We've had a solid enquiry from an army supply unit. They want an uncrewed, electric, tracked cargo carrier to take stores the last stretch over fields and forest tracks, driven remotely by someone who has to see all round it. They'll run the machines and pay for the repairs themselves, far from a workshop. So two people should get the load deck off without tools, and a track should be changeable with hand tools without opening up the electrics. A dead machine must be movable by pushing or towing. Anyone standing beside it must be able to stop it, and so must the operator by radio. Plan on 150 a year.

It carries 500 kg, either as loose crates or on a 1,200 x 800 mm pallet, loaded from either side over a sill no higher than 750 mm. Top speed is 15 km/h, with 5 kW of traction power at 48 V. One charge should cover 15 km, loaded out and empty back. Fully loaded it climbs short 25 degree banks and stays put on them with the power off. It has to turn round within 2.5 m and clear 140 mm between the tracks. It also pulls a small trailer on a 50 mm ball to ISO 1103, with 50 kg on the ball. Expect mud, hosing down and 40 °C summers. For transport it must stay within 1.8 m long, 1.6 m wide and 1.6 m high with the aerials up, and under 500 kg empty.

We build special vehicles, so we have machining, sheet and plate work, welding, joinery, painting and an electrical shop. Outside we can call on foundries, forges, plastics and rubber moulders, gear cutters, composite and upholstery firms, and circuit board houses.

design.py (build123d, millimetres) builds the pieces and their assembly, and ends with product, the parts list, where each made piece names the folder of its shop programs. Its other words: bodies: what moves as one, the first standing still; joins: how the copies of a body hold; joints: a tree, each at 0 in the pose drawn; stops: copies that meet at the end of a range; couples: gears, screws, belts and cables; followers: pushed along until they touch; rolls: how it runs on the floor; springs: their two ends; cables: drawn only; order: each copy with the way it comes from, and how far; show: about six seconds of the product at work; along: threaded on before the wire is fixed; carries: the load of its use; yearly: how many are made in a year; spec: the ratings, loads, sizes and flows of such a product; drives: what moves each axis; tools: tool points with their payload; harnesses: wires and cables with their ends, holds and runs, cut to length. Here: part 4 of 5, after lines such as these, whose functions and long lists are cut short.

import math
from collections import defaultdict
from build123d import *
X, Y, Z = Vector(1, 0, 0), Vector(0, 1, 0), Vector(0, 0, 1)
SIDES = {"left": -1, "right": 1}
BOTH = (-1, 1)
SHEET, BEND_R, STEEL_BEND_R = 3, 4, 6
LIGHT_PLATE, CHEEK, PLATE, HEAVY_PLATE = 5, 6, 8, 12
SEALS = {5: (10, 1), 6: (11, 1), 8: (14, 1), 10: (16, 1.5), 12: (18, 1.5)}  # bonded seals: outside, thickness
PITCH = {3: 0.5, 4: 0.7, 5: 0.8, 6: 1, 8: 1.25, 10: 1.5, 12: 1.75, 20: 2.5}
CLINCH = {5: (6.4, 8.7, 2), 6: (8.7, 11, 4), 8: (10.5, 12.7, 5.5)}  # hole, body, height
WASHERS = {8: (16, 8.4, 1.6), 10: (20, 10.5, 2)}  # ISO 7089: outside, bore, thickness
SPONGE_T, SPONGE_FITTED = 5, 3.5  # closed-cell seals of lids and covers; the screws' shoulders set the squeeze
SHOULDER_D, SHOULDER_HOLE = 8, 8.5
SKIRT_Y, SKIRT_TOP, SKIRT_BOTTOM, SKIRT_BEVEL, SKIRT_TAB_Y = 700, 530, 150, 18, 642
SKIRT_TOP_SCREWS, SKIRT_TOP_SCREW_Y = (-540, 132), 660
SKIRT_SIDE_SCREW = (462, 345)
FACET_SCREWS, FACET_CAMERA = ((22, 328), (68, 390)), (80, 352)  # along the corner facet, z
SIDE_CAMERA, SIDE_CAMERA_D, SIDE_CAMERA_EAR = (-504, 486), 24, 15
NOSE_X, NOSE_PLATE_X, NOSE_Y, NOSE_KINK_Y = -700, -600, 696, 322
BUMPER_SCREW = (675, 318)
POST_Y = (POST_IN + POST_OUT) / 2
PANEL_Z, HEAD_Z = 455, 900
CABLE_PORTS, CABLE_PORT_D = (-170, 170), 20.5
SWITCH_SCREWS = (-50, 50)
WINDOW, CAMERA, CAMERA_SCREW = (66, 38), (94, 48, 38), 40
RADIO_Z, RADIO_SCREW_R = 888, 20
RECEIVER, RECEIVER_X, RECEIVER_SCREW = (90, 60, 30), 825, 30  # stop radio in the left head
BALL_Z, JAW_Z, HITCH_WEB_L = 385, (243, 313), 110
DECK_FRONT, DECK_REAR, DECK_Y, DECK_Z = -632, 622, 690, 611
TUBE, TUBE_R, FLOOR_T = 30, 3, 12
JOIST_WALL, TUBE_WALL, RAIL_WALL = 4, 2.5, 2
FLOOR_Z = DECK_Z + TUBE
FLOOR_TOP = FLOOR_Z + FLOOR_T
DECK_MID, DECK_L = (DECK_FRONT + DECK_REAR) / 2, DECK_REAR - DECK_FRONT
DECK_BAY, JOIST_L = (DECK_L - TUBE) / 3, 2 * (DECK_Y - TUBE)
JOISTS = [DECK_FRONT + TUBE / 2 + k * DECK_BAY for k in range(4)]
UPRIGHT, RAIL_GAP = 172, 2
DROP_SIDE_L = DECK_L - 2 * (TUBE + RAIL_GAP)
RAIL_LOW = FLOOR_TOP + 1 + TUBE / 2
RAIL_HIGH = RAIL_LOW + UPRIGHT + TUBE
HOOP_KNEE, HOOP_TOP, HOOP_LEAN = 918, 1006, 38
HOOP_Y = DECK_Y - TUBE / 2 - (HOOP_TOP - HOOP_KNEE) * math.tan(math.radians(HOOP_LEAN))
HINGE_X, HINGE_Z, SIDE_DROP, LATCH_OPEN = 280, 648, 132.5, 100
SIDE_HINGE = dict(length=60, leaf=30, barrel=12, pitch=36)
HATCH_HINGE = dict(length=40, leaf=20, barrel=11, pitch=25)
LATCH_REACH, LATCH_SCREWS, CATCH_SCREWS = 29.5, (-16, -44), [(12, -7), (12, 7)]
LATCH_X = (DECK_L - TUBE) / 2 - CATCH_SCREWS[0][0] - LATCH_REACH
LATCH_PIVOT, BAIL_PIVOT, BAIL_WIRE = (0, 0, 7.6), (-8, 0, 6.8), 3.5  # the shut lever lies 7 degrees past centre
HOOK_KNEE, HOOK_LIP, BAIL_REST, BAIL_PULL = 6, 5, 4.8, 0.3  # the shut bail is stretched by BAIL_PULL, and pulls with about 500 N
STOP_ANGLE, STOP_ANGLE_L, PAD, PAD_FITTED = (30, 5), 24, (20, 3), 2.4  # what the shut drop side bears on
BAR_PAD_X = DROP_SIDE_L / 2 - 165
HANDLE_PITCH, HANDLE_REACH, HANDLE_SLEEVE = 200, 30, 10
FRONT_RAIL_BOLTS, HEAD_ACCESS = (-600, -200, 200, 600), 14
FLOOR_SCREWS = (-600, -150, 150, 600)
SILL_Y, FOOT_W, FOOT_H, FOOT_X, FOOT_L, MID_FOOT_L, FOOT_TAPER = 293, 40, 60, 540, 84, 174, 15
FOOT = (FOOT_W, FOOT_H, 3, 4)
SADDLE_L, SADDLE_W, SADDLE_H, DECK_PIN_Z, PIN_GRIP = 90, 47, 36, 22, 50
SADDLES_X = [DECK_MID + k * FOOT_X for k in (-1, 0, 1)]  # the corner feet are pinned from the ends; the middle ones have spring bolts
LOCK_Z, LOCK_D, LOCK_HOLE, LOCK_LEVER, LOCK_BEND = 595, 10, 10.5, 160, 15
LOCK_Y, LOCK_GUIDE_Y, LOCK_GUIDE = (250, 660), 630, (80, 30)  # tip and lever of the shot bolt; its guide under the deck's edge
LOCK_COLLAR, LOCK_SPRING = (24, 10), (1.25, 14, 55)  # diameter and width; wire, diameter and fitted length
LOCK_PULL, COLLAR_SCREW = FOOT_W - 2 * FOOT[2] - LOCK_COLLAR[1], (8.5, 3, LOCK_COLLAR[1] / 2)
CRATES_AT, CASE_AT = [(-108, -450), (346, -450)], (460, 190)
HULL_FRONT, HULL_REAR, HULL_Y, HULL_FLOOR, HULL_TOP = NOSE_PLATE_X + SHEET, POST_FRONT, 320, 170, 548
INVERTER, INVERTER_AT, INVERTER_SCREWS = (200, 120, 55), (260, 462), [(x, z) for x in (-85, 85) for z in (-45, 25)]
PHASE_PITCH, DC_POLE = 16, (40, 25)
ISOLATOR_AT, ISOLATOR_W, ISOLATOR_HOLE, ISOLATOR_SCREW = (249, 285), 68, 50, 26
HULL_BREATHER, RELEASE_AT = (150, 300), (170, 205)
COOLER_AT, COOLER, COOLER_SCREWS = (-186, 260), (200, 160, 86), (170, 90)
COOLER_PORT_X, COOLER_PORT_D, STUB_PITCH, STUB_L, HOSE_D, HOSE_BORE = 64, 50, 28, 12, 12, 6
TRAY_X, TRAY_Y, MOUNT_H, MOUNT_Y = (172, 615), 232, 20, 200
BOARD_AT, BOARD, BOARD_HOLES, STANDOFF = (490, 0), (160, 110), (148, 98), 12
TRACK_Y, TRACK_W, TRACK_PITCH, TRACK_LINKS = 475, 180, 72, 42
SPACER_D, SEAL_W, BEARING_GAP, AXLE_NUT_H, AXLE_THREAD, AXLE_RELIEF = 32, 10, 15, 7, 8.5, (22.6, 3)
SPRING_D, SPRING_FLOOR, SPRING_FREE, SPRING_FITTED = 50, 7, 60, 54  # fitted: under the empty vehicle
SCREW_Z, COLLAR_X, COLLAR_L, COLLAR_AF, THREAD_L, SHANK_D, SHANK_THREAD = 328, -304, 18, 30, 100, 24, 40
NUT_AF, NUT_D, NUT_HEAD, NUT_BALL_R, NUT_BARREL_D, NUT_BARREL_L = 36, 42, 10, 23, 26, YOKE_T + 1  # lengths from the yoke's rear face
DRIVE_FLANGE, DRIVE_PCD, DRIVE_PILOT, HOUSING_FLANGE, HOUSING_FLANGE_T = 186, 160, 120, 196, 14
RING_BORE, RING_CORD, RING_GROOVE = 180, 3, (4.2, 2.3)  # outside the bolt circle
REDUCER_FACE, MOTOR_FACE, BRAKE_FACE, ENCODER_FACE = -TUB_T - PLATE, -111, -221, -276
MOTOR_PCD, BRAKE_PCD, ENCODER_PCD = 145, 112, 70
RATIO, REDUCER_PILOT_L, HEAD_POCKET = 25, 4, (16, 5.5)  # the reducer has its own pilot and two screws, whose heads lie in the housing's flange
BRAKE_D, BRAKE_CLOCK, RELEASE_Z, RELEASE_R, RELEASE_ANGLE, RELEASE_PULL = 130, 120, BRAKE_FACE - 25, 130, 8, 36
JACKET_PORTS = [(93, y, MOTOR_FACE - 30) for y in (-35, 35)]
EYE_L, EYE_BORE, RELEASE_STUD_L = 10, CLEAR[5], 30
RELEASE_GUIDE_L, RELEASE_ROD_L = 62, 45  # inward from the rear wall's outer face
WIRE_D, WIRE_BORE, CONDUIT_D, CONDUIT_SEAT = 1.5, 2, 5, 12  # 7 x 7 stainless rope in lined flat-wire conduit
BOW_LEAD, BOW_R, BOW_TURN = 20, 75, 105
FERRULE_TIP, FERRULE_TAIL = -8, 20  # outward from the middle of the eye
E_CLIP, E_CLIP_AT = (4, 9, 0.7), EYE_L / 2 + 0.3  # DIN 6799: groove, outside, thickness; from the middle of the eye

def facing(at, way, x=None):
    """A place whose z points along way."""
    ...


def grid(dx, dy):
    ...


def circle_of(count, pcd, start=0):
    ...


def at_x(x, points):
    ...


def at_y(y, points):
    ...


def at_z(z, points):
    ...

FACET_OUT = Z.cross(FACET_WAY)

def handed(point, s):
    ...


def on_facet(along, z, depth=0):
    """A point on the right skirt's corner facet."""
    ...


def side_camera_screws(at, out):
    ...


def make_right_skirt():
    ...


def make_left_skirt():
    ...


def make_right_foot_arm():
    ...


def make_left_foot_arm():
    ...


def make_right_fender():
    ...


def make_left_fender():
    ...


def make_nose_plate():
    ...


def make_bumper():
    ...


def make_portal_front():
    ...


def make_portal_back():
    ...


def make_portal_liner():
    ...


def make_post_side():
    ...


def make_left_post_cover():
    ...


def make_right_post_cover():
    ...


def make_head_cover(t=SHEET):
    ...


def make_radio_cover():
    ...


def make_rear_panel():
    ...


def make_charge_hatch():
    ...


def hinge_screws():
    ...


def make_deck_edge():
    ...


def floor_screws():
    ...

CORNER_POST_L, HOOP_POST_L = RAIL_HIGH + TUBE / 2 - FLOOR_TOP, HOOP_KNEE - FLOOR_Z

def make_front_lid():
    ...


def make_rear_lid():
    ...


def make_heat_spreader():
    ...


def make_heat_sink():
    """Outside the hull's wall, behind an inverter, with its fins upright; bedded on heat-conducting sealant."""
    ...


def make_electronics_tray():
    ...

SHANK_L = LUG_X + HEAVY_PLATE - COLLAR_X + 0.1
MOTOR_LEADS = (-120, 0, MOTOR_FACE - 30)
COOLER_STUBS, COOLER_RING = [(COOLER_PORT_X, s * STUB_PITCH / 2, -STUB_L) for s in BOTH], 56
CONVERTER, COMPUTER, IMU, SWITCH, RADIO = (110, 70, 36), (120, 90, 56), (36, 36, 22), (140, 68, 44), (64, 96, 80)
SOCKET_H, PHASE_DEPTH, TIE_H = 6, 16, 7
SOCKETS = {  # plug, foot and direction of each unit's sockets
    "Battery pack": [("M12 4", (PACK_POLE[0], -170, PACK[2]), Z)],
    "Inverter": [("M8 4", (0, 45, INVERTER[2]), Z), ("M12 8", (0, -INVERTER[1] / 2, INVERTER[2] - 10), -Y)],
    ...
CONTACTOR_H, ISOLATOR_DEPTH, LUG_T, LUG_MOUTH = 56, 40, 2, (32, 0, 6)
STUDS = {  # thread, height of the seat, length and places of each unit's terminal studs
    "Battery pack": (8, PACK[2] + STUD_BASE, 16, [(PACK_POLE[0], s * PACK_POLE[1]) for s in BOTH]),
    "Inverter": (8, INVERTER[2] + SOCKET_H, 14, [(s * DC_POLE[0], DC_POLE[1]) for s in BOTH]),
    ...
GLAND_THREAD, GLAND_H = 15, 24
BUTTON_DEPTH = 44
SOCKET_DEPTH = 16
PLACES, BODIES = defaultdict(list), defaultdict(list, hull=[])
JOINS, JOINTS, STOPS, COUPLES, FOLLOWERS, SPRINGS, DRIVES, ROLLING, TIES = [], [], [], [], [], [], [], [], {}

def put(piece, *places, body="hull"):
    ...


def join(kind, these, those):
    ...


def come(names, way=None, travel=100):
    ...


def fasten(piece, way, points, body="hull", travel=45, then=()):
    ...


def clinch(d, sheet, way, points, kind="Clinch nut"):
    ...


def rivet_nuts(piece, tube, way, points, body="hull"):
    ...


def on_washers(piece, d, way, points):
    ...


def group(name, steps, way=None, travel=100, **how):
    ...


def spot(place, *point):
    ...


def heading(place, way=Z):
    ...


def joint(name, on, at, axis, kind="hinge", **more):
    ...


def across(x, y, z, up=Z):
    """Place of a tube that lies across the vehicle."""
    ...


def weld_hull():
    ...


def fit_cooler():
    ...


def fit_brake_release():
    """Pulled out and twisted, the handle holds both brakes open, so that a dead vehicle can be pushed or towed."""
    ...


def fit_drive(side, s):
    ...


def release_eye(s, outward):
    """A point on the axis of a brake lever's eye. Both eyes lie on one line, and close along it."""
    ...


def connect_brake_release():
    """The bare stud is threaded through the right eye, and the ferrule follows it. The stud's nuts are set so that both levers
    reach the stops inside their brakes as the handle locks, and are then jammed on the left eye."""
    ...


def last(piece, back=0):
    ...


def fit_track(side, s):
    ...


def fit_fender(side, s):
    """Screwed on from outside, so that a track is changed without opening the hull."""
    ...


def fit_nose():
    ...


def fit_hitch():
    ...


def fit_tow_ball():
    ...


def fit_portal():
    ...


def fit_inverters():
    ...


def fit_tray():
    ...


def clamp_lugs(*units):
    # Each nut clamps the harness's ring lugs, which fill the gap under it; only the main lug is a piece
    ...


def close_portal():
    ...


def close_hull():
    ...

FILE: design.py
def fit_skirt(side, s):
    skirt, tab = put(f"{side.title()} skirt", Pos()), (s * BUMPER_SCREW[0], BUMPER_SCREW[1])
    bench = [come(skirt), clinch(8, skirt, X, at_x(NOSE_X + 2 * SHEET, [tab]))]
    for at, way in ((Vector(SIDE_CAMERA[0], SKIRT_Y, SIDE_CAMERA[1]), Y), (on_facet(*FACET_CAMERA), FACET_OUT)):
        out, screws = handed(way, s), [handed(p, s) for p in side_camera_screws(at, way)]
        bench += [come(put("Side camera", facing(handed(at, s) - out * SHEET, -out, screws[1] - screws[0])), -out, 14), fasten("Button screw M4x10", out, screws)]
    fixings = [(Z, [(x, s * SKIRT_TOP_SCREW_Y, SKIRT_TOP + SKIRT_BEVEL) for x in SKIRT_TOP_SCREWS]), (Y * s, at_y(s * SKIRT_Y, [SKIRT_SIDE_SCREW])),
               (-X, at_x(NOSE_X, [tab])), (handed(FACET_OUT, s), [handed(on_facet(*p), s) for p in FACET_SCREWS])]
    return [*group(f"{side} skirt", bench, Y * s, 420), *[step for fixing in fixings for step in on_washers("Button screw M8x16", 8, *fixing)]]


def fit_handle(at, out, wall=TUBE_WALL):
    place = facing(at, out)
    seats = [spot(place, k * HANDLE_PITCH / 2, 0, -wall) for k in BOTH]
    return [come(put("Deck handle", place), out), fasten("Handle sleeve", -out, seats),
            fasten("Cap screw M6x40", -out, [p - out * (TUBE - TUBE_WALL) for p in seats])]


def plug(piece, tube, at, way, body="hull"):
    step = fasten(piece, way, [at], body)
    join("press", step["put"], tube)
    return step


def end_rail(x, low, bottom_piece, posts):
    bars = join("weld", put(bottom_piece, across(x, 0, low)) + put("End bar", across(x, 0, low + UPRIGHT + TUBE)), posts)
    return [come(bars, X), come(join("weld", put("Rail upright", facing((x, 0, low + (UPRIGHT + TUBE) / 2), X, Z)), bars), X)]


def rivets(tube, way, points, body="hull"):
    step = fasten("Blind rivet", way, points, body, 30)
    join("stake", step["put"], [tube])
    return step


def pads(part, way, points, body="hull"):
    return come(join("glue", put("Stop pad", *[facing(p, -way) for p in points], body=body), part), way, 30)


def side_stop(s, e, bar):
    """A padded angle on the end rail's top bar, which the shut drop side bears on."""
    corner = Vector(DECK_MID + e * (DECK_L / 2 - TUBE), s * (DECK_Y - TUBE - PAD_FITTED), RAIL_HIGH)
    stop = join("weld", put("Side stop", facing(corner, X * -e, Z * -s * e)), [bar])
    return [come(stop, X * -e), pads(stop, Y * s, [corner - X * e * (RAIL_GAP + STOP_ANGLE[0] / 2)])]


def fit_deck_lock(side, s, edge, foot):
    """A spring bolt, whose lever the hand on the deck's handle pulls outward."""
    def at(y):
        return Vector(DECK_MID, s * y, LOCK_Z)

    out, seat = Y * s, LOCK_GUIDE_Y - LOCK_SPRING[2]
    name = joint(f"{side} deck lock", "hull", at(SILL_Y), out, "slide", range=[0, LOCK_PULL])
    bolt = put("Lock bolt", facing(at(LOCK_Y[0]), out), body=name)
    places = [facing(at(y), out, -Z) for y in (SILL_Y - FOOT_W / 2 + FOOT[2], seat - LOCK_COLLAR[1])]
    collars = join("clamp", put("Lock collar", *places, body=name), bolt)
    spring = put("Lock spring", facing(at(seat), out))
    SPRINGS.append({"copy": spring[0], "from": [name, at(seat)], "to": ["hull", at(LOCK_GUIDE_Y)]})
    STOPS.extend({"joint": name, "at": travel, "between": [collars[0], foot]} for travel in (0, LOCK_PULL))
    return [come(join("weld", put("Lock guide", facing(at(LOCK_GUIDE_Y), Z, X * s)), [edge]), -Z), come(collars[:1], X, 120),
            come(collars[1:], -Z), come(spring, -Z), come(bolt, out, 460),
            fasten("Cap screw M3x8", heading(places[0], Y), [spot(place, *COLLAR_SCREW) for place in places], name, 120)]


def hang_drop_side(side, s, edge, posts):
    name, out, y = f"{side} drop side", Y * s, s * (DECK_Y - TUBE / 2)
    bars = put("Side bottom bar", facing((DECK_MID, y, RAIL_LOW), Z, X * s), body=name) + put("Side top bar",
            facing((DECK_MID, y, RAIL_HIGH), Z, X * s), body=name)
    uprights = put("Rail upright", *[facing((DECK_MID + k * (DROP_SIDE_L - TUBE) / 2, y, (RAIL_LOW + RAIL_HIGH) / 2), X, Z) for k in (-1, 0, 1)], body=name)
    nuts = [rivet_nuts("Rivet nut M5", tube, out, [(DECK_MID + x, s * DECK_Y, HINGE_Z + k * SIDE_HINGE["pitch"] / 2) for x in hinge_screws()], body)
            for k, tube, body in ((-1, edge, "hull"), (1, bars[0], name))]
    steps = [nuts[0], *group(name, [come(bars[:1]), come(join("weld", uprights, bars), Z), come(bars[1:], Z), nuts[1],  # TIG
                                    pads(bars[1:], out, [(DECK_MID + k * BAR_PAD_X, s * DECK_Y, RAIL_HIGH) for k in BOTH], name)], out)]
    pin = Vector(DECK_MID, s * (DECK_Y + SIDE_HINGE["barrel"] / 2), HINGE_Z)
    for k in BOTH:
        at = pin + X * k * HINGE_X
        steps += [come(put("Side hinge fixed leaf", facing(at, out, X * s)) + put("Side hinge moving leaf", facing(at, out, X * -s), body=name), out)]
    steps += [fasten("Countersunk screw M5x16", out, [pin + Vector(x, 0, k * SIDE_HINGE["pitch"] / 2) for x in hinge_screws()], body)
              for k, body in zip(BOTH, ("hull", name))]
    levers = {f"{side} {end} latch": e for end, e in (("front", -1), ("rear", 1))}
    joint(name, "hull", pin, X * -s, range=[0, SIDE_DROP], after={lever: LATCH_OPEN for lever in levers})
    hinge = JOINTS[-1]
    STOPS.append({"joint": name, "at": SIDE_DROP, "between": [bars[0], f"Deck handle-{1 + (s > 0)}"]})
    for lever, e in levers.items():
        at, bail = facing((DECK_MID + e * LATCH_X, s * DECK_Y, RAIL_HIGH), out, X * e), f"{lever} bail"
        hook, axis = at * Pos(LATCH_REACH, 0), out.cross(X * e)
        catch, latch = put("Catch plate", hook), put("Latch base", at, body=name) + put("Latch lever", at, body=lever) + put("Latch bail", at, body=bail)
        steps += [come(catch, out), rivets(posts[e > 0], out, [spot(hook, *p, 1.5) for p in CATCH_SCREWS]), {"put": latch, "path": [(X * e + out) * HOOK_LIP, out * 40]},
                  rivets(bars[1], out, [spot(at, x, 0, 1.5) for x in LATCH_SCREWS], name)]
        joint(lever, name, spot(at, *LATCH_PIVOT), axis, range=[0, LATCH_OPEN], holds_by=latch[:2])
        joint(bail, lever, spot(at, *BAIL_PIVOT), -axis)
        FOLLOWERS.append({"joint": bail, "between": latch[::-2], "pushed": True})
        hinge["holds_by"] = latch[2:] + catch
    return steps

def fit_deck():
    level, edge_y = DECK_Z + TUBE / 2, DECK_Y - TUBE / 2
    edges = put("Deck edge", *[facing((DECK_MID, s * edge_y, level), Z, X * s) for s in BOTH])
    joists = [put(piece, across(x, 0, level))[0] for piece, x in zip(("Front joist", "Deck joist", "Deck joist", "Rear joist"), JOISTS)]
    sills, feet = [], []
    for s in BOTH:
        for k, piece in enumerate(("Deck foot", "Middle foot", "Deck foot")):
            sills += join("weld", put("Deck sill", Pos(JOISTS[k] + DECK_BAY / 2, s * SILL_Y, level)), joists[k:k + 2])  # TIG
            feet += join("weld", put(piece, Pos(SADDLES_X[k], s * SILL_Y, DECK_Z - FOOT_H / 2)), sills[-1:])
    posts = [join("weld", put("Hoop post", facing((JOISTS[3], s * edge_y, FLOOR_Z + HOOP_POST_L / 2), Y * s, Z)), [edge])[0] for s, edge in zip(BOTH, edges)]
    knees = [join("weld", put("Hoop knee", facing((JOISTS[3], s * (edge_y + HOOP_Y) / 2, (HOOP_KNEE + HOOP_TOP) / 2), Y * s, Z) * Rot(0, HOOP_LEAN, 0)),
                  [post])[0] for s, post in zip(BOTH, posts)]
    steps = [come(edges[:1]), come(join("weld", joists, edges), Z), come(edges[1:], Y), come(sills, Z),
             come(feet, -Z), come(posts, Z), *end_rail(JOISTS[3], RAIL_LOW, "End bar", posts),
             come(knees, X), come(join("weld", put("Hoop bar", across(JOISTS[3], 0, HOOP_TOP)), knees), X)]
    for (side, s), edge, foot in zip(SIDES.items(), edges, feet[1::3]):
        steps += [*side_stop(s, 1, last("End bar")), *fit_deck_lock(side, s, edge, foot)]
        steps += fit_handle((DECK_MID, s * DECK_Y, level),
                            Y * s) + [plug("Tube plug", [edge], (DECK_MID + k * DECK_L / 2, s * edge_y, level), X * k) for k in BOTH]
    bolts = [(JOISTS[0], y) for y in FRONT_RAIL_BOLTS]
    steps += [rivet_nuts("Rivet nut M8", joists[0], Z, at_z(FLOOR_Z, bolts)),
              *[rivet_nuts("Long rivet nut M5", joists[k], Z, [(JOISTS[k], y, FLOOR_Z) for y in FLOOR_SCREWS]) for k in (1, 2)]]
    steps += [*fit_handle((DECK_REAR, 0, level), X, JOIST_WALL), {"put": put("Deck floor", Pos(0, 0, FLOOR_Z)), "path": [X * -60, Z * 400]},
              fasten("Countersunk screw M5x25", Z, at_z(FLOOR_TOP, floor_screws()))]
    corners = put("Corner post", *[facing((JOISTS[0], s * edge_y, FLOOR_TOP + CORNER_POST_L / 2), Y * s, Z) for s in BOTH])
    steps += [*group("front rail", [come(corners[:1]), *end_rail(JOISTS[0], FLOOR_TOP + TUBE / 2, "Front bottom bar", corners), come(corners[1:], Y),
                                    *[step for s in BOTH for step in side_stop(s, -1, last("End bar"))],
                                    *[plug("Tube plug", [post], (JOISTS[0], s * edge_y, RAIL_HIGH + TUBE / 2), Z) for s, post in zip(BOTH, corners)]], Z),
              fasten("Cap screw M8x30", Z, at_z(FLOOR_TOP + JOIST_WALL, bolts), travel=70),
              *[plug("Hole plug", ["Front bottom bar-1"], at, Z) for at in at_z(FLOOR_TOP + TUBE, bolts)]]
    for side, s in SIDES.items():
        steps += hang_drop_side(side, s, edges[s > 0], (corners[s > 0], posts[s > 0]))
    pins = [fasten("Deck pin", Y * s, [(x, s * (SILL_Y - SADDLE_W / 2 + PIN_GRIP), HULL_TOP + DECK_PIN_Z) for x in SADDLES_X[::2]], travel=70) for s in BOTH]
    JOINS.extend([pin, pin.replace("pin", "saddle"), "snap"] for step in pins for pin in step["put"])  # its button lets two balls sink
    cargo = put("Supply crate", *[Pos(*at, FLOOR_TOP) for at in CRATES_AT]) + put("Supply case", Pos(*CASE_AT, FLOOR_TOP))
    pulled = {copy: Y * s * LOCK_PULL for side, s in SIDES.items() for copy in BODIES[f"{side} deck lock"]}
    return [*group("deck", steps, path=[Z * 70, X * -60, Z * 500], aside=pulled), *pins, come(join("rests", cargo, ["Deck floor-1"]), Z, 400)]


def on_both_sides(fit):
    return [step for side, s in SIDES.items() for step in fit(side, s)]


# The isolator's terminals and the hitch's nuts are tightened in the empty hull; the packs are connected last; the tow ball would bar the rear panel's way
ORDER = [*weld_hull(), *clamp_lugs("Isolator"), *fit_hitch(), *fit_cooler(), *fit_brake_release(), *on_both_sides(fit_drive),
         *connect_brake_release(), *fit_inverters(), *on_both_sides(fit_track), *fit_nose(), *on_both_sides(fit_fender), *fit_portal(),
         *on_both_sides(fit_skirt), *fit_tray(), *clamp_lugs("Inverter", "Fuse holder", "Minus bar", "Contactor", "Auxiliary fuse", "Charge diode"),
         *clamp_lugs("Battery pack"), *close_portal(), *fit_tow_ball(), *close_hull(), *fit_deck()]


# ---------------------------------------------------------------- wiring
# 51 V traction: two packs, each through its own 100 A fuse to the plus bar (25 mm2), then isolator and contactor (35 mm2, 115 A) to the two
#   inverters (25 mm2, 55 A each) and back to the minus bar. Each inverter feeds its motor (3 x 16 mm2, 60 A, 95 A for a minute) and reads
#   its encoder and winding thermistor (M12).
# 51 V auxiliary: the charge socket (25 A) feeds the plus bar through a blocking diode and a 30 A fuse, so its contacts are dead without a charger;
#   a link in the charger's plug closes the pilot pair (J14) and locks the drive. A 30 A fuse behind the isolator feeds the converter (5 A), which the key turns on.
# 24 V, 10 A from the converter to the board: F1 5 A for both brakes (1.25 A each, J9, J10), the contactor coil (J11), the cooler (1.25 A, J15) and the
#   inverters' enable (J4, J5), the last two behind blocking diodes; F2 4 A for the computer (J2); F4 4 A for the network switch (J3);
#   F3 1 A for the 3.3 V logic, packs (J6, J7), inertial sensor (J8), stop receiver and stop loop (J12).
# Stop: two channels, each a contact of the button, a contact of the stop receiver, one brake's hand-release switch, a relay and its own MOSFET;
#   the relays in series carry F1's rail. The button, a radio stop or a lost link drops the contactor, disables the inverters and lets both
#   brakes close, which clamp diodes make quick. While either brake is released by hand, the drive can't be armed.
# Data: CAN joins board, computer, inverters, packs and inertial sensor. The three front cameras take data and power from the computer's PoE ports;
#   the other cameras, the satellite receivers and the radio take theirs from the switch.
# Coolant runs from the cooler through the left and then the right motor's jacket, and back.


def place_of(copy):
    piece, number = copy.rsplit("-", 1)
    return PLACES[piece][int(number) - 1]


def end_on(copy, by, at, out, **more):
    """A wire's end; at is in the unit's own coordinates."""
    return {"on": copy, "by": by, "at": spot(place_of(copy), *at), "out": Vector(out).normalized(), **more}


def socket(copy, number=0, **more):
    plug, foot, way = SOCKETS[copy.rsplit("-", 1)[0]][number]
    return end_on(copy, plug, Vector(foot) + way * SOCKET_H, heading(place_of(copy), way), keyed="coloured rings", **more)


def header(number, **more):
    return {"board": "Controller board-1", "ref": f"J{number}", "keyed": "numbered sleeves; plugs that fit each other's header have the same rail and pin order", **more}


def lug(copy, number, out, rise=0, **more):
    d, seat, _, points = STUDS[copy.rsplit("-", 1)[0]]
    return end_on(copy, f"ring M{d}", (*points[number], seat + rise), out, row=heading(place_of(copy)), **more)


def tied(bundle, *names):
    return {name: {"tie": mount, "at": foot + way * (TIE_H + bundle / 2), "along": along} for name in names for mount, foot, way, along in [TIES[name]]}


def gripped(copy, depth):
    place = place_of(copy)
    return {"by": copy, "at": spot(place, 0, 0, depth), "along": heading(place)}


def harness(name, ends, runs, holds=None, after="@tray", **conductors):
    return {"name": name, "after": after, "ends": ends, "holds": holds or {}, "runs": runs, **conductors}


def lead(name, net, size, amps, start, way, end, holds=None):
    return harness(name, {"a": start, "b": end}, [["a", *way, "b"]], holds, wires=[[net, "a.1", "b.1", size, amps]])


def ethernet(start, end):
    return {"kind": "Cat5e two-pair cable", "d": 4.6, "from": start, "to": end, "amps": 0.3}


def can_cable(start, end, supply, size=0.5, amps=0.1):
    cores = [(supply, "brown", amps), ("GND", "blue", amps), ("CANH", "white", 0.05), ("CANL", "black", 0.05)]
    return {"kind": f"4x{size} twisted-pair cable", "from": start, "to": end,
            "cores": [[net, str(pin), str(pin), *core] for pin, (net, *core) in enumerate(cores, 1)]}


def pair(start, end, plus, minus, amps):
    return {"kind": "2x0.75 cable", "from": start, "to": end, "cores": [[plus, "1", "1", "brown", amps], [minus, "2", "2", "blue", amps]]}


def traction_wiring():
    red, black = "25 mm2 silicone red", "25 mm2 silicone black"

    def pole(pack, number, out):
        return lug(f"Battery pack-{pack}", number, out, after=last("Nut M5"))

    main = {name: hold | {"after": "@tray"} for name, hold in tied(20.2, "main 1", "main 2").items()}
    bar = end_on("Main lug-1", "ring M8", LUG_MOUTH, X + Y, row=Z, drawn="Main lug-1", after="Main lug-1") | {"on": "Fuse holder-2"}
    return [
        lead("Front pack plus", "PACK1", red, 55, pole(1, 1, X + Y),
                [235, (-255, 200, 410), "right bearer 1", 145, "right pack 1", 145, "right pack 2", 235, (160, 235, 420)],
                lug("Fuse holder-2", 0, Y), tied(9, "right bearer 1", "right pack 1", "right pack 2")),
        lead("Front pack minus", "0V", black, 55, pole(1, 0, X - Y),
                [235, (-255, -200, 410), "left bearer 1", 145, "left pack 1", 145, "left pack 2", 215, (155, -235, 412)],
                lug("Minus bar-1", 0, -X - Y), tied(9, "left bearer 1", "left pack 1", "left pack 2")),
        lead("Rear pack plus", "PACK2", red, 55, pole(2, 1, X), [86], lug("Fuse holder-1", 0, -X)),
        lead("Rear pack minus", "0V", black, 55, pole(2, 0, X), [118], lug("Minus bar-1", 3, -X)),
        harness("Isolator loop", {"bar": bar, "in": lug("Isolator-1", 0, Z),
                                  "out": lug("Isolator-1", 1, Z), "contactor": lug("Contactor-1", 1, Y, after="@tray")},
                [["bar", 162, "main 1", 103, "main 2", 265, (585, 262, 430), (625, 268, 385), "in"], ["contactor", 245, (350, 170, 470), "main 1"],
                 ["main 2", 265, (585, 245, 432), (625, 245, 385), "out"]], main, "Isolator-1",
                wires=[["BAT", "bar.1", "in.1", "35 mm2 silicone red", 115], ["MAIN", "out.1", "contactor.1", "35 mm2 silicone red", 115]]),
        lead("Left inverter plus", "BUS", red, 55, lug("Contactor-1", 0, -Y), [305, (345, -150, 490), (350, -235, 487)], lug("Inverter-1", 0, X)),
        lead("Right inverter plus", "BUS", red, 55, lug("Contactor-1", 0, Y, LUG_T), [265, (335, 150, 500), (350, 235, 487)], lug("Inverter-2", 1, X)),
        lead("Left inverter minus", "0V", black, 55, lug("Minus bar-1", 2, -X), [215, (170, -160, 470), (165, -235, 490)], lug("Inverter-1", 1, -X)),
        lead("Right inverter minus", "0V", black, 55, lug("Minus bar-1", 5, Y), [345, (215, 60, 480), (168, 230, 487)], lug("Inverter-2", 0, -X)),
    ]


def auxiliary_wiring():
    red, black = "4 mm2 silicone red", "4 mm2 silicone black"
    contacts = {str(pin): spot(place_of("Charge socket-1"), *at, 9) for pin, at in enumerate([(-7, 0), (7, 0), (0, -9), (0, 9)], 1)}
    ends = {"bar": lug("Minus bar-1", 4, X), "return": lug("Minus bar-1", 1, X), "diode": lug("Charge diode-1", 1, X), "pilot": header(14),
            "converter": end_on("Converter-1", "lead", (-CONVERTER[0] / 2, -20, 20), -X),
            "socket": end_on("Charge socket-1", "screw", (0, 0, 9), -X, pins=contacts)}
    return [
        lead("Charge link", "BAT", red, 25, lug("Fuse holder-1", 1, X, SHEET), [70], lug("Auxiliary fuse-1", 0, -X)),
        lead("Diode link", "CHARGE", red, 25, lug("Auxiliary fuse-1", 1, X), [95], lug("Charge diode-1", 0, -X)),
        lead("Converter link", "MAIN", red, 5, lug("Contactor-1", 1, X + Y, LUG_T), [140, (365, 90, 455)], lug("Auxiliary fuse-2", 0, -Y)),
        lead("Converter plus", "AUX", red, 5, lug("Auxiliary fuse-2", 1, X), [50], end_on("Converter-1", "lead", (-CONVERTER[0] / 2, 15, 20), -X)),
        harness("Charge", ends, [["bar", 185, (320, -42, 436), "aisle 1", 90, "charge 1", 135, "charge 2", 150, "gland", 175, (700, 200, 430), "socket"],
                                 ["diode", 58, "charge 2"], ["pilot", 55, "charge 2"],
                                 ["return", 230, (290, -85, 441), (330, -35, 443), "aisle 1", 155, "converter"]],
                tied(9.7, "aisle 1", "charge 1", "charge 2") | {"gland": gripped("Cable gland-2", GLAND_H - 5)},
                wires=[["CHARGER", "diode.1", "socket.1", red, 25], ["0V", "bar.1", "socket.2", black, 25], ["0V", "return.1", "converter.1", black, 5],
                       ["PILOT_OUT", "pilot.1", "socket.3", "AWG22 white", 0.01], ["PILOT_IN", "pilot.2", "socket.4", "AWG22 yellow", 0.01]]),
        harness("Board supply", {"board": header(1), "unit": end_on("Converter-1", "lead", (37, -CONVERTER[1] / 2, 25), -Y, row=X, pitch=4)},
                [["unit", 105, (507, 65, 466), "board"]],
                wires=[[net, f"board.{pin}", f"unit.{pin}", size, amps] for pin, (net, size, amps) in
                       enumerate([("+24V", "AWG16 red", 8.4), ("GND", "AWG16 black", 8.4),
                                  ("KEY_A", "AWG22 violet", 0.01), ("KEY_B", "AWG22 grey", 0.01)], 1)]),
        harness("Contactor coil", {"board": header(11), "coil": end_on("Contactor-1", "lead", (30, 0, 40), X, row=Y, pitch=3)},
                [{"via": ["coil", 75, (405, 25, 456), "board"], "cover": "twisted"}],
                wires=[["SAFE", "board.1", "coil.1", "AWG20 red", 0.25], ["COIL", "board.2", "coil.2", "AWG20 black", 0.25]]),
        harness("Inertial sensor", {"board": header(8), "unit": socket("Inertial sensor-1")}, [["board", 155, (385, -48, 496), "unit"]],
                cables=[can_cable("board", "unit", "+24V_AUX", 0.25)]),
        harness("Computer supply", {"board": header(2), "unit": socket("Computer-1", 4)}, [["board", 175, (560, -65, 476), (605, -100, 451), "unit"]],
                cables=[can_cable("board", "unit", "+24V_PC", amps=2.2)]),
    ]


def drive_wiring(side, s):
    n, title = 1 + (s > 0), side.title()
    phases = {"motor": end_on(f"Motor stator-{n}", "lead", MOTOR_LEADS, Y * s, row=X, pitch=PHASE_PITCH),
              "inverter": end_on(f"Inverter-{n}", "screw", (0, -INVERTER[1] / 2 - SOCKET_H, PHASE_DEPTH), -Z, row=X, pitch=PHASE_PITCH)}
    feedback = {"inverter": socket(f"Inverter-{n}", 1), "encoder": end_on(f"Encoder case-{n}", "lead", (-28, 0, ENCODER_FACE - 12), -X),
                "thermistor": end_on(f"Motor stator-{n}", "lead", (MOTOR_LEADS[0] - 15, 0, MOTOR_LEADS[2] - 55), Y * -s)}
    signals = zip(("5V", "0V_ENC", "SIN", "SIN_N", "COS", "COS_N"), ("brown", "white", "green", "yellow", "grey", "pink"))
    tie, coil = f"{side} motor 1", X.rotate(Axis.Z, -s * BRAKE_CLOCK) * BRAKE_D / 2 + Z * (ENCODER_FACE + 12)
    return [
        harness(f"{title} motor", phases, [["motor", 215, (310, s * 270, 320), "inverter"]], after=f"Inverter-{n}",
                wires=[[f"{phase}{n}", f"motor.{pin}", f"inverter.{pin}", "16 mm2 silicone orange", 60] for pin, phase in enumerate("UVW", 1)]),
        harness(f"{title} feedback", feedback, [["encoder", 230, (340, s * 55, 310), tie, 160, (280, s * 230, 318), "inverter"],
                                                ["thermistor", 105, (332, s * 95, 310), tie]], tied(6.5, tie), f"Inverter-{n}",
                cables=[{"kind": "6x0.14 screened cable", "d": 4.6, "from": "encoder", "to": "inverter",
                         "cores": [[f"{net}{n}", str(pin), str(pin), colour, 0.05] for pin, (net, colour) in enumerate(signals, 1)]}],
                wires=[[f"NTC{n}_{pin}", f"thermistor.{pin}", f"inverter.{6 + pin}", "AWG24 PTFE white", 0.01] for pin in (1, 2)]),
        harness(f"{title} brake", {"board": header(8 + n), "brake": end_on(f"Brake body-{n}", "lead", coil, X)},
                [["brake", 160, (620, s * 40, 320), f"brake {n}", 185, (600, 28 + s * 10, 470), "board"]], tied(6, f"brake {n}"),
                cables=[{"kind": "4x0.5 cable", "from": "board", "to": "brake",
                         "cores": [["SAFE", "1", "1", "brown", 1.25], [f"BRAKE_{title[0]}", "2", "2", "blue", 1.25],
                                   [f"STOP{n}", "4", "3", "white", 0.1], [f"READY{n}", "5", "4", "black", 0.1]]}]),
        harness(f"{title} inverter control", {"board": header(3 + n), "unit": socket(f"Inverter-{n}")},
                [["board", 320, (400, s * 70, 510), (310, s * 170, 515), "unit"]], cables=[can_cable("board", "unit", "ENABLE")]),
    ]


def camera_lead(number):
    return socket(f"Side camera-{number}", fitted_in_place=True)


def braided(*via):
    return {"via": list(via), "cover": "braid"}


def hull_signals():
    ends = {"nose": socket("Camera-1"), "left": camera_lead(1), "right": camera_lead(3), "pack1": socket("Battery pack-1"), "pack2": socket("Battery pack-2"),
            "can1": header(6), "can2": header(7), **{f"port{k}": socket("Computer-1", k) for k in range(3)}}
    holds = tied(4.6, "left fender 1", "left fender 2", "right fender 1", "right fender 2", "bow 1", "bow 2", "bow 3") | tied(10.5,
            "bow 4", "wall 1", "wall 2") | tied(12, "wall 3", "wall 4", "wall 5")
    holds |= tied(13.5, "signal 1", "signal 2") | {f"{side} wall": gripped(f"Hull grommet-{n}", SHEET / 2) for n, side in enumerate(SIDES, 1)}
    runs = [["right", 115, "right fender 1", 135, "right fender 2", 120, "right wall", 165, "bow 1", 145, "bow 2", 145, "bow 3", 145, "bow 4"],
            braided("bow 4", 250, (-540, -285, 440), "wall 1", 125, "wall 2", 125, "wall 3", 125, "wall 4",
                    125, "wall 5", 215, (150, -240, 452), "signal 1", 78, "signal 2"),
            ["left", 115, "left fender 1", 135, "left fender 2", 120, "left wall", 150, (-480, -275, 480), "wall 1"], ["nose", 145, "bow 4"],
            ["pack1", 230, (-250, -220, 480), "wall 3"], ["pack2", 185, (140, -190, 465), "signal 1"],
            ["signal 2", 72, "port0"], ["signal 2", 85, "port1"], ["signal 2", 105, "port2"],
            ["signal 2", 295, (385, -150, 476), (420, -70, 481), "can1"], ["signal 2", 325, (395, -170, 481), (462, -75, 486), "can2"]]
    return harness("Hull signals", ends, runs, holds, cables=[*[ethernet(camera, f"port{k}") for k, camera in enumerate(("right", "left", "nose"))],
                                                              *[can_cable(f"can{k}", f"pack{k}", "+24V_AUX", 0.25) for k in (1, 2)]])


def post_wiring(side, s):
    n, first = 1 + (s > 0), 6 * (s > 0)
    housing, inner, low, middle, high = [f"{side} {tie}" for tie in ("housing 1", "doubler 1", "post 1", "post 2", "post 3")]
    units = {"head": socket(f"Camera-{1 + n}"), "satellite": socket(f"Satellite antenna-{n}"), "corner": camera_lead(2 * n)}
    holds = tied(10.5, low, middle, high) | tied(13, housing, inner) | {"wall": gripped(f"Lead grommet-{n}", SHEET / 2)}
    runs = [["head", 90, high], ["satellite", 230, (725, s * 550, 840), high],
            braided(high, 110, middle, 110, low, 260, (675, s * 500, 465), housing, 84, inner),
            ["corner", 200, (595, s * 590, 368), "wall", 280, (700, s * 520, 400), housing],
            [inner, 185, (680, s * 190, 420), "port0"], [inner, 185, (685, s * 190, 428), "port1"], [inner, 180, (680, s * 190, 488), "port2"]]
    ends, cables, wires = {}, [], []
    if s > 0:
        units |= {"rear": socket("Camera-4"), "radio": socket("Radio-1")}
        runs += [["rear", 315, (725, 510, 470), housing], ["radio", 320, (720, 510, 880), (725, 575, 890), (715, 555, 815), high],
                 [inner, 180, (702, 190, 428), "port3"], [inner, 190, (700, 190, 485), "port4"]]
    else:
        ends = {"computer": socket("Computer-1", 3, fitted_in_place=True), "supply": header(3, fitted_in_place=True), "loop": header(12, fitted_in_place=True),
                "link": socket("Network switch-1", 5), "power": socket("Network switch-1", 4), "receiver": socket("Stop receiver-1"),
                **{name: end_on(f"{name.title()} switch-1", "screw", (0, 0, -BUTTON_DEPTH), -X, row=Y, pitch=4.5) for name in ("stop", "key")}}
        holds |= {"gland": gripped("Cable gland-1", GLAND_H - 5),
                  **{name: {"at": (x, CABLE_PORTS[0], PANEL_Z), "along": X} for name, x in (("hull fork", 615), ("portal fork", 666))}}
        runs += [["computer", 45, "hull fork", 16, "gland", 35, "portal fork", 85, (690, -150, 470), "link"],
                 ["supply", 195, (565, -100, 490), "hull fork"], ["portal fork", 73, "power"],
                 braided("loop", 220, (575, -90, 500), "hull fork"), braided("portal fork", 110, (685, -205, 455), inner),
                 braided("stop", 155, (685, -540, 625), low), braided("key", 130, (688, -530, 700), middle),
                 braided("receiver", 285, (800, -520, 900), (715, -525, 830), high)]
        cables = [ethernet("computer", "link"), pair("supply", "power", "+24V_LAN", "GND", 2) | {"kind": "2x0.5 cable"}]
        wires = [[net, start, end, f"AWG22 {colour}", 0.1] for net, start, end, colour in (
            ("+24V_AUX", "loop.1", "stop.1", "red"), ("BUTTON1", "stop.2", "receiver.3", "white"), ("STOP1", "receiver.4", "loop.2", "yellow"),
            ("+24V_AUX", "loop.5", "stop.3", "red"), ("BUTTON2", "stop.4", "receiver.5", "brown"), ("STOP2", "receiver.6", "loop.6", "orange"),
            ("KEY_A", "loop.3", "key.1", "violet"), ("KEY_B", "loop.7", "key.2", "grey"),
            ("+24V_AUX", "loop.4", "receiver.1", "red"), ("GND", "loop.8", "receiver.2", "black"))]
    ports = {f"port{k}": socket("Network switch-1", first + k) for k in range(len(units))}
    return [harness(f"{side.title()} post", units | ports | ends, runs, holds, cables=cables + [ethernet(*link) for link in zip(units, ports)], wires=wires)]


def panel_wiring():
    def patch(name, number, way, port, holds=None):
        return harness(name, {"socket": end_on(f"Panel socket-{number}", "lead", (8, 0, 2 - SOCKET_DEPTH), Y), "port": socket("Network switch-1", port)},
                       [["socket", *way, "port"]], holds, cables=[ethernet("socket", "port")])

    return [patch("Payload socket", 1, [200, (715, -190, 405)], 3),
            patch("Service socket", 2, [155, "switch 1", 195, (725, 125, 445)], 11, tied(4.6, "switch 1")),
            harness("Stop antenna", {"puck": end_on("Satellite antenna-1", "lead", (8, 0, -14), X), "receiver": socket("Stop receiver-1", 1)},
                    [["puck", 190, "receiver"]], cables=[{"kind": "RG316 coax", "d": 2.5, "from": "puck", "to": "receiver"}]),
            *[harness(f"Antenna {n}", {"rod": end_on(f"Rod antenna-{n}", "lead", (0, 0, -14), -Z), "radio": socket("Radio-1", n)},
                      [["rod", 150, (800, POST_Y + s * 30, 962), (762, POST_Y + s * 25, 938), "radio"]],
                      cables=[{"kind": "RG316 coax", "d": 2.5, "from": "rod", "to": "radio"}]) for n, s in enumerate(BOTH, 1)]]


def cooling():
    def hose(name, start, way, end):
        return harness(name, {"a": start, "b": end}, [["a", *way, "b"]], after="Inverter-2",
                       cables=[{"kind": f"reinforced silicone coolant hose {HOSE_D}x{HOSE_BORE}", "d": HOSE_D, "from": "a", "to": "b"}])

    (left_low, left_high), (right_high, right_low) = [[end_on(f"Motor stator-{n}", "fitting", port, Y * -s) for port in JACKET_PORTS] for n, s in enumerate(BOTH, 1)]
    back, feed = [end_on("Cooler-1", "fitting", stub, -X) for stub in COOLER_STUBS]
    return [hose("Coolant feed", feed, [105], left_low), hose("Coolant link", left_high, [370], right_high), hose("Coolant return", right_low, [355, (575, -60, 250)], back),
            harness("Cooler", {"board": header(15), "unit": end_on("Cooler-1", "lead", (COOLER_PORT_X - 16, 0, 0), -X)},
                    [["unit", 165, (615, -138, 310), "cooler 1", 220, (600, -95, 460), (575, -40, 475), "board"]], tied(6, "cooler 1"), cables=[pair("board", "unit", "COOLER", "GND", 1.25)])]


HARNESSES = [*on_both_sides(drive_wiring), *cooling(), *traction_wiring(), *auxiliary_wiring(), hull_signals(), *on_both_sides(post_wiring), *panel_wiring()]


def release_cable():
    """A reaction Bowden cable: the wire pulls the left brake's lever, and the conduit pushes the right one towards it with the same force.
    The conduit is held at its two ends only. It keeps its length, and its free bow flattens as the right lever moves, so it is never tied down."""
    left, right = [f"{side} brake lever" for side in SIDES]
    tail, mouth = release_eye(1, FERRULE_TAIL), Vector(HULL_REAR - RELEASE_GUIDE_L, *RELEASE_AT)
    centre, turns = tail + Y * BOW_LEAD + X * BOW_R, [-BOW_TURN * k / 3 for k in range(4)]
    bow = [[right, centre - X.rotate(Axis.Z, turn) * BOW_R, Y.rotate(Axis.Z, turn)] for turn in turns]
    conduit = [[right, tail - Y * CONDUIT_SEAT, Y], *bow, ["hull", mouth, X], ["hull", mouth + X * CONDUIT_SEAT, X]]
    wire = [[left, release_eye(-1, -RELEASE_STUD_L / 2), Y], [right, release_eye(1, FERRULE_TIP), Y], *conduit,
            ["brake release", (HULL_REAR - RELEASE_ROD_L, *RELEASE_AT), X]]
    return [{"d": WIRE_D, "finish": "stainless steel", "through": wire}, {"d": CONDUIT_D, "finish": "black plastic", "through": conduit}]


# ---------------------------------------------------------------- parts list

GREEN, BLACK, STAINLESS, ZINC = "#4d5c3e paint", "#17181a paint", "stainless steel", "zinc steel"
AL_SHEET, AL_BAR, STEEL = "aluminium 5052-H32", "aluminium 6061-T6", "structural steel S355"
SPONGE = "foam"  # soft closed-cell EPDM


def made(material, finish, *names, **more):
    return {name: {"folder": name.lower().replace(" ", "_"), "material": material, "finish": finish, **more} for name in names}


def bought(name, material, finish, grams, threads=(), **more):
    return {"bought": name, "material": material, "finish": finish, "grams": grams, **({"threads": list(threads)} if threads else {}), **more}


def thread(d, z0, z1, points=((0, 0),), male=False, pitch=None):
    return [{"male": male, "d": d, "pitch": pitch or PITCH[d], "from": [x, y, z0], "to": [x, y, z1]} for x, y in points]


def stud_threads(unit):
    d, seat, length, points = STUDS[unit]
    return thread(d, seat, seat + length, points, male=True)


REDUCER = f"planetary reducer {RATIO}:1, two stages, 450 N m, 40 mm hollow output with two keyways"
MOTOR = "liquid-cooled brushless motor with buried magnets, 48 V 2.5 kW, 11 N m rated, 27 N m peak, 7500 rpm, with winding thermistor"
BRAKE = "spring-applied brake 15 N m with hand release and its monitoring contact (NC), 24 V 30 W, bore 20, 130 x 55"
RELEASE = "sealed twist-lock cable control with T-handle, M16"
ENCODER = "magnetic shaft encoder 5 V, sin/cos, bore 10"
TAPER = "tapered roller bearing ISO 355 T3DB045 (30209), cup and cone"
STOP = "sealed one-piece mushroom stop switch, 22 mm, latching, 2 NC, 24 V 2 A"
LATCH = f"toggle latch 90 x 34 with safety catch and spring wire bail, set to {BAIL_PULL} mm of pull, 1000 N"
HINGE = "die-cast friction hinge 60 x 60, 2 N m, for M5"
TORQUE_HINGE = "torque hinge 40 x 40, 0.8 N m, tapped M4"
TORQUE_HINGE_THREADS = thread(4, -5.5, 0, [(s * HATCH_HINGE["pitch"] / 2, HATCH_HINGE["pitch"] / 2) for s in BOTH])

PIECES = {
    **made(AL_SHEET, GREEN, "Left skirt", "Right skirt", "Left foot arm", "Right foot arm",
           "Nose plate", "Bumper", "Portal front", "Portal back", "Portal liner",
           "Post side", "Left post cover", "Right post cover", "Head cover", "Radio cover", "Rear panel", "Charge hatch"),
    **made(AL_SHEET, BLACK, "Left fender", "Right fender", "Front lid", "Rear lid", "Lock guide"),
    **made(AL_SHEET, "aluminium", "Electronics tray", "Heat spreader"),
    **made(AL_BAR, BLACK, "Deck edge", "Deck joist", "Front joist", "Rear joist", "Deck sill", "Deck foot", "Middle foot", "Rail upright", "Side bottom bar",
           "Side top bar", "Front bottom bar", "End bar", "Corner post", "Hoop post", "Hoop knee", "Hoop bar", "Side stop"),
    **made("aluminium 6063-T6", "black anodised aluminium", "Heat sink"),
    **made("plywood", "plywood", "Deck floor"),
    **made(STEEL, BLACK, "Hull tub", "Front wall", "Rear wall", "Hull top", "Hull gusset", "Backing plate", "Crossmember",
           "Drive plate", "Battery rail", "Bearer", "Hitch plate", "Hitch jaw",
           "Hitch web", "Track beam", "Outrigger", "Outrigger flange", "Hanger plate", "Hanger web", "Spring seat", "Pivot block",
           "Tail plate", "Tail web", "Tail pad", "Axle tube", "Hull rib", "Roller bracket", "Spring lug", "Slider", "Fork plate", "Yoke"),
    **made("mild steel S235", BLACK, "Deck saddle", "Lock saddle"),
    **made("mild steel S235", "blackened steel", "Lock bolt"),
    **made("stainless steel 304", STAINLESS, "Lock spring"),
    **made("steel C45", ZINC, "Tension nut", threads=thread(20, -NUT_HEAD, NUT_BARREL_L)),
    **made("steel C45", ZINC, "Tension screw", threads=thread(20, COLLAR_L + 6, COLLAR_L + THREAD_L, male=True)
           + thread(20, -SHANK_L - 6, -SHANK_L - SHANK_THREAD, male=True)),
    **made("steel C45", ZINC, "Wheel axle", "Roller axle", "Swing pin", "Tail pin", "Axle spacer", "Bearing spacer", "Roller spacer", "Spring washer"),
    **made(AL_BAR, "aluminium", "Handle sleeve"),
    **made(AL_BAR, GREEN, "Portal doubler"),
    **made("steel C45", BLACK, "Sprocket"),
    **made("alloy steel 42CrMo4", BLACK, "Output shaft"),
    **made(AL_BAR, BLACK, "Swing arm", "Road wheel", "Idler wheel", "Return roller", "Output housing"),
    **made("rubber NR", "black rubber", "Wheel tyre", "Idler tyre"),  # 85 Shore A
    **made("rubber EPDM", "black rubber", "Camera gasket", "Isolator gasket"),
    **made(SPONGE, "black rubber", "Front gasket", "Rear gasket", "Post gasket", "Head gasket", "Panel gasket"),
    **made("copper", "copper", "Plus bar"),
    **made("FR4", "green", "Controller board"),
    "Track": bought(f"rubber track {TRACK_W} x {TRACK_PITCH} x {TRACK_LINKS}, steel cords and cores", "rubber NR", "black rubber", 28000),
    "Wheel bearing inner ring": {"bought": "BEARING 6005"},  # 6005-2RS C4
    "Wheel bearing outer ring": {"bought": "BEARING 6005"},
    "Taper bearing outer ring": bought(TAPER, "bearing steel 100Cr6", "ground steel", 158),
    "Taper bearing inner ring": bought(TAPER, "bearing steel 100Cr6", "ground steel", 322),
    "Shaft nut": bought("self-locking slotted nut KM9, M45 x 1.5", "steel", "steel", 120, thread(45, 0, 10, pitch=1.5)),
    "Axle nut": bought("self-locking slotted nut KM5, M25 x 1.5", "steel", "steel", 28, thread(25, 0, AXLE_NUT_H, pitch=1.5)),
    "Shaft seal": bought("cassette seal for mud 70 x 90 x 10, with its own running sleeve, nbr", "rubber NBR", "black rubber", 80),
    "Wheel seal": bought("cassette seal for mud 32 x 47 x 10, with its own running sleeve, nbr", "rubber NBR", "black rubber", 28),
    "Hub cap": bought("rubber-covered sealing end cap 47 x 10, nbr", "rubber NBR", "black rubber", 16),
    "Cooler O-ring": {"bought": f"ORING {COOLER_RING}x{RING_CORD}"},
    "Housing O-ring": {"bought": f"ORING {RING_BORE}x{RING_CORD}"},
    "Shaft key": bought("parallel key DIN 6885 A 12 x 8 x 63", "steel C45", "steel", 46),
    "Pivot bush": bought("flanged plain bush 25 x 28 x 21.5, flange 35, plastic", "acetal (POM)", "dark grey plastic", 5),
    "Wheel spring": bought(f"hollow cellular polyurethane spring {SPRING_D} x {SPRING_FREE}, 1 kN at 14 mm, 4 kN at 32 mm, hard base for M8",
                           "polyurethane foam", "black rubber", 65),
    "Recoil spring": bought("die spring ISO 10243 heavy, 50 x 178 free, 215 N/mm, 53 mm stroke", "spring steel", "#7a1c18 paint", 1100),
    "Reducer case": bought(REDUCER, "aluminium", "dark grey paint", 4200,
                           thread(10, REDUCER_FACE, REDUCER_FACE - 16, circle_of(6, DRIVE_PCD)) + thread(8, REDUCER_FACE, REDUCER_FACE - 16, circle_of(2, DRIVE_PCD, 90))
                           + thread(8, MOTOR_FACE, MOTOR_FACE + 16, circle_of(4, MOTOR_PCD, 45))),
    "Reducer input stage": bought(REDUCER, "steel", "steel", 1100),
    "Reducer carrier": bought(REDUCER, "steel", "steel", 2700),
    "Motor stator": bought(MOTOR, "aluminium", "aluminium", 6000, thread(6, BRAKE_FACE, BRAKE_FACE + 13, circle_of(3, BRAKE_PCD, 60))),
    "Motor rotor": bought(MOTOR, "steel", "steel", 2800),
    "Brake body": bought(BRAKE, "mild steel S235", ZINC, 2400, thread(4, ENCODER_FACE, ENCODER_FACE + 9, circle_of(6, ENCODER_PCD, 90))),
    "Brake disc": bought(BRAKE, "steel hub, aluminium disc with linings", "black linings", 260),
    "Brake lever": bought(BRAKE, "mild steel S235", ZINC, 90),
    "Release guide": bought(RELEASE, "stainless steel 304", STAINLESS, 70, thread(16, 0, -SOCKET_DEPTH, male=True, pitch=1.5)),
    "Release handle": bought(RELEASE, "stainless steel 304", "black plastic", 50),
    "Release ferrule": bought(f"crimped end ferrule for {CONDUIT_D} mm Bowden conduit, with shoulder and grooved spigot", "stainless steel 304", STAINLESS, 9),

    "Release stud": bought(f"swaged threaded end M5 x {RELEASE_STUD_L} for {WIRE_D} mm Bowden wire", "stainless steel 304", STAINLESS, 4,
                           thread(5, RELEASE_STUD_L / 2, -RELEASE_STUD_L / 2, male=True)),
    "Release clip": {"bought": f"DIN6799 {E_CLIP[0]}"},
    "Cooler": bought("liquid cooler 25 W/K with radiator, fan, pump and tank, 24 V 30 W, IP67", "aluminium", BLACK, 2200, thread(6, 0, 13, grid(*COOLER_SCREWS))),
    "Encoder case": bought(ENCODER, "aluminium", BLACK, 130),
    "Encoder ring": bought(ENCODER, "steel", "steel", 60),
    "Battery pack": bought("lithium battery pack 51.2 V 52 Ah, 120 A, with CAN protection board and thermistors",
                           "aluminium", "#39506e paint", 25000, stud_threads("Battery pack")),
    "Inverter": bought("motor controller 48 V, 70 A continuous, 220 A peak, fused, CAN", "aluminium", "aluminium",
                       1600, thread(6, 0, 13, INVERTER_SCREWS) + stud_threads("Inverter")),
    "Fuse holder": bought("stud fuse holder with MEGA fuse 100 A 70 V", "PA6-GF30 V0", "black plastic", 110, stud_threads("Fuse holder")),
    "Auxiliary fuse": bought("stud fuse holder with MIDI fuse 30 A 70 V", "PA6-GF30 V0", "black plastic", 45, stud_threads("Auxiliary fuse")),
    "Charge diode": bought("ideal diode module 80 V 40 A, M5 studs", "aluminium", BLACK, 70, stud_threads("Charge diode")),
    "Main lug": bought("tinned tubular cable lug 35 mm2, M8", "copper", "tin", 16),
    "Minus bar": bought("busbar 250 A, six M8 studs on an insulating base", "PA6-GF30 V0", "black plastic", 280, stud_threads("Minus bar")),
    "Contactor": bought("sealed DC contactor 250 A with precharge resistor, coil 24 V 6 W", "PA6-GF30 V0", "black plastic", 430, stud_threads("Contactor")),
    "Converter": bought("DC converter 48 V to 24 V 240 W, fused input, remote on", "aluminium", "aluminium", 480),
    "Computer": bought("rugged computer 24 V 52 W for video and navigation, with three PoE output ports", "aluminium", BLACK, 900),
    "Inertial sensor": bought("inertial sensor 24 V 1 W, CAN", "aluminium", "orange paint", 55),
    "Network switch": bought("sealed PoE Ethernet switch 24 V 50 W, M8 ports", "aluminium",
                             "dark grey paint", 520, thread(5, 0, 11, [(y, 0) for y in SWITCH_SCREWS])),
    "Radio": bought("mesh data radio 2 x 2 MIMO, PoE 10 W", "aluminium", BLACK, 450, thread(4, 0, 9, circle_of(4, 2 * RADIO_SCREW_R))),
    "Stop receiver": bought("safety radio stop receiver 24 V 2 W, two relay contacts that open on a stop or a lost link", "aluminium", "yellow paint",
                            200, thread(4, 0, 9, [(k * RECEIVER_SCREW, 0) for k in BOTH])),
    "Isolator": bought("sealed battery isolator switch 60 V 275 A, brass inserts M5", "PA6-GF30 V0", "#7a1c18 plastic", 210,
                       thread(5, 0, 13, [(-k * ISOLATOR_SCREW, k * ISOLATOR_SCREW) for k in BOTH]) + stud_threads("Isolator")),
    "Tray mount": bought("rubber buffer mount 25 x 20 M6, stud and tapped hole", "rubber NR", "black rubber",
                         28, thread(6, 0, -12, male=True) + thread(6, MOUNT_H, MOUNT_H - 9)),
    "Hull grommet": bought("sealing grommet for a 10 mm hole, 2.5 mm panel", "rubber EPDM", "black rubber", 1),
    "Lead grommet": bought("sealing grommet for a 10 mm hole, 3 mm panel", "rubber EPDM", "black rubber", 1),
    "Cable gland": bought("long-thread gland M20 x 1.5 with a multi-hole insert, IP68", "PA6",
                          "black plastic", 12, thread(20, 0, -GLAND_THREAD, male=True, pitch=1.5)),
    "Gland nut": bought("gland lock nut M20 x 1.5", "PA6", "black plastic", 2, thread(20, 0, 5, pitch=1.5)),
    "Tie mount": bought("bonded cable tie saddle 19 x 19", "PA6", "black plastic", 1),
    "Camera": bought("sealed day and thermal camera with infrared lamp, PoE 5 W", "aluminium", BLACK,
                     280, thread(4, 0, 11, [(s * CAMERA_SCREW, 0) for s in BOTH])),
    "Side camera": bought("sealed wide-angle camera, PoE 2 W", "aluminium", BLACK, 50,
                          thread(4, 0, 11, [(s * SIDE_CAMERA_EAR * math.sqrt(2), 0) for s in BOTH])),
    "Satellite antenna": bought("GNSS antenna with receiver and a UHF element, PoE 2 W, M16 stud", "ASA", "black plastic", 330, thread(16, 0, -16, male=True, pitch=1.5)),
    "Rod antenna": bought("omnidirectional rod antenna 50 ohm on a jointed bulkhead base", "glass fibre",
                          "black plastic", 240, thread(12, 0, -14, male=True, pitch=1)),
    "Stop switch": bought(STOP, "PA6", "black plastic", 40, thread(22, 0, -14, male=True, pitch=1.5)),
    "Stop button": bought(STOP, "PA6", "#b0281e plastic", 18),
    "Key switch": bought("key switch 22 mm, 60 V 2 A", "PA6", "black plastic", 55, thread(22, 0, -14, male=True, pitch=1.5)),
    "Button nut": bought("fixing ring M22 x 1.5", "PA6", "black plastic", 2, thread(22, 0, 6, pitch=1.5)),
    "Panel socket": bought("sealed Ethernet feed-through M16 with cap", "aluminium", "dark grey steel", 40, thread(16, 0, -SOCKET_DEPTH, male=True, pitch=1.5)),
    "Breather": bought("membrane breather vent M16", "PA6", "black plastic", 20, thread(16, 0, -SOCKET_DEPTH, male=True, pitch=1.5)),
    "Charge socket": bought("sealed charge socket 60 V 40 A with two pilot contacts", "PA6-GF30 V0", "black plastic", 70, thread(4, 0, 9, [(s * 24, 0) for s in BOTH])),
    "Charge cap": bought("push-on sealing cap for the charge socket", "rubber EPDM", "black rubber", 5),
    "Hatch knob": bought("mushroom knob 24, M4", "stainless steel 304", STAINLESS, 45, thread(4, 0, 9)),
    "Hatch hinge fixed leaf": bought(TORQUE_HINGE, "zinc", "black paint", 20, TORQUE_HINGE_THREADS),
    "Hatch hinge moving leaf": bought(TORQUE_HINGE, "zinc", "black paint", 20, TORQUE_HINGE_THREADS),
    "Side hinge fixed leaf": bought(HINGE, "zinc", "chrome", 70),
    "Side hinge moving leaf": bought(HINGE, "zinc", "chrome", 65),
    "Latch base": bought(LATCH, "stainless steel 304", STAINLESS, 16),
    "Latch lever": bought(LATCH, "stainless steel 304", STAINLESS, 24),
    "Latch bail": bought(LATCH, "spring steel", STAINLESS, 8),
    "Catch plate": bought("catch plate for toggle latch 90, 26 wide, 1500 N", "stainless steel 304", STAINLESS, 8),
    "Stop pad": {"bought": f"FOOT {PAD[0]}x{PAD[1]}"},
    "Lock collar": bought("one-piece clamping collar 10 x 24 x 10, for M3", "stainless steel 304", "blackened steel", 27,
                          [{"male": False, "d": 3, "pitch": PITCH[3], **{end: [COLLAR_SCREW[0], y, COLLAR_SCREW[2]] for end, y in (("from", -0.6), ("to", -7))}}]),
    "Deck handle": bought("bow handle 12 x 200, M6", "aluminium", "aluminium", 75, thread(6, 0, 13, [(s * HANDLE_PITCH / 2, 0) for s in BOTH])),
    "Deck pin": bought("ball lock pin 10 x 50, round handle, stainless, 43 kN double shear", "stainless steel 304", "black plastic", 52),
    "Stop pin": bought("clevis pin ISO 2341 B 10 x 70, 3.2 mm cross hole", "stainless steel 304", STAINLESS, 49),
    "Spring clip": bought("spring cotter DIN 11024, 2 mm wire", "spring steel", ZINC, 2, flexible=True),
    "Tube plug": bought("ribbed plug for 30 mm square tube", "TPE", "black plastic", 4),
    "Tow ball": bought("tow ball 50 mm ISO 1103 on a 25 mm pin, M20", "steel", "steel", 1200,
                       thread(20, JAW_Z[0] - JAW_Z[1] - HEAVY_PLATE, JAW_Z[0] - JAW_Z[1] - HEAVY_PLATE - 22, male=True)),
    "Supply crate": bought("wooden supply crate 450 x 400 x 250", "pine", "pine", 5000, prop=True),
    "Supply case": bought("wooden supply case 760 x 250 x 235", "pine", "#3d3a22 paint", 5500, prop=True),
    **{name: {"bought": f"{standard} {name.split()[-1]}", "finish": finish} for name in PLACES for kind, standard, finish in (
        ("Cap screw", "ISO4762", "blackened steel"), ("Button screw", "ISO7380", STAINLESS), ("Countersunk screw", "ISO10642", STAINLESS),
        ("Lock nut", "ISO7040", ZINC), ("Nut", "ISO4032", ZINC), ("Clinch nut", "CLINCH", STAINLESS)) if name.startswith(kind)},
    "Blind clinch nut M6": bought("blind self-clinching nut M6, hardened, for sheet to 88 HRB", "stainless steel 420", STAINLESS, 6, thread(6, -0.9, 10)),
    "Cover screw": bought(f"low-head shoulder screw {SHOULDER_D} x {SHEET + SPONGE_FITTED}, M5 x 7", "stainless steel 304", STAINLESS, 6,
                          thread(5, -SHEET - SPONGE_FITTED, -SHEET - SPONGE_FITTED - 7, male=True)),
    "Clinch nut M8": bought("self-clinching nut M8", "stainless steel 304", STAINLESS, 4, thread(8, CLINCH[8][2], -0.9)),
    **{name: bought(f"countersunk blind rivet nut M{d}, grip {wall}", "stainless steel 304", STAINLESS,
                    grams, thread(d, -wall - 1.5, -wall - 1.5 - 1.2 * d), set=True)
       for name, d, wall, grams in (("Rivet nut M5", 5, TUBE_WALL, 2), ("Long rivet nut M5", 5, JOIST_WALL, 2),
                                    ("Rivet nut M6", 6, RAIL_WALL, 3), ("Rivet nut M8", 8, JOIST_WALL, 5))},
    **{f"Bonded seal M{d}": bought(f"bonded seal M{d}, {d + 0.7} x {outside} x {t}, nitrile, 400 bar", "steel", ZINC, round(0.06 * d * t, 1))
       for d, (outside, t) in SEALS.items()},
    "Hole plug": bought("ribbed plug for a 14 mm hole", "TPE", "black plastic", 1),
    **{f"Washer M{d}": {"bought": f"ISO7089 M{d}", "finish": STAINLESS} for d in WASHERS},
    "Large washer M10": bought("large washer ISO7093 M10, 30 x 2.5", "mild steel S235", ZINC, 12),
    "Thin nut M20": {"bought": "ISO4035 M20", "finish": ZINC},
    "Thin nut M16": {"bought": "ISO4035 M16x1.5"},
    "Thin nut M12": {"bought": "ISO4035 M12x1"},
    "Board standoff": {"bought": f"STANDOFF M3x{STANDOFF}"},
    "Blind rivet": bought("blind rivet 4 x 8, dome, stainless, grip 3 to 5", "stainless steel 304", STAINLESS, 1.5, set=True),
    "Flange bolt M12x20": bought("hexagon flange bolt DIN 6921 M12x20", "steel", ZINC, 42, thread(12, 0, -20, male=True)),
}


def copies(piece, shape):
    return [place * shape for place in PLACES[piece]]


if __name__ == "__main__":
    assembly = Compound(children=[
        *copies("Left skirt", make_left_skirt()),  # Left skirt
        *copies("Right skirt", make_right_skirt()),  # Right skirt
        *copies("Left foot arm", make_left_foot_arm()),  # Left foot arm
        *copies("Right foot arm", make_right_foot_arm()),  # Right foot arm
        *copies("Nose plate", make_nose_plate()),  # Nose plate
        *copies("Bumper", make_bumper()),  # Bumper
        *copies("Portal front", make_portal_front()),  # Portal front
        *copies("Portal back", make_portal_back()),  # Portal back
        *copies("Portal liner", make_portal_liner()),  # Portal liner
        *copies("Post side", make_post_side()),  # Post side
        *copies("Left post cover", make_left_post_cover()),  # Left post cover
        *copies("Right post cover", make_right_post_cover()),  # Right post cover
        *copies("Head cover", make_head_cover()),  # Head cover
        *copies("Radio cover", make_radio_cover()),  # Radio cover
        *copies("Rear panel", make_rear_panel()),  # Rear panel
        *copies("Charge hatch", make_charge_hatch()),  # Charge hatch
        *copies("Left fender", make_left_fender()),  # Left fender
        *copies("Right fender", make_right_fender()),  # Right fender
        *copies("Front lid", make_front_lid()),  # Front lid
        *copies("Rear lid", make_rear_lid()),  # Rear lid
        *copies("Electronics tray", make_electronics_tray()),  # Electronics tray
        *copies("Heat spreader", make_heat_spreader()),  # Heat spreader
        *copies("Heat sink", make_heat_sink()),  # Heat sink
        *copies("Deck edge", make_deck_edge()),  # Deck edge
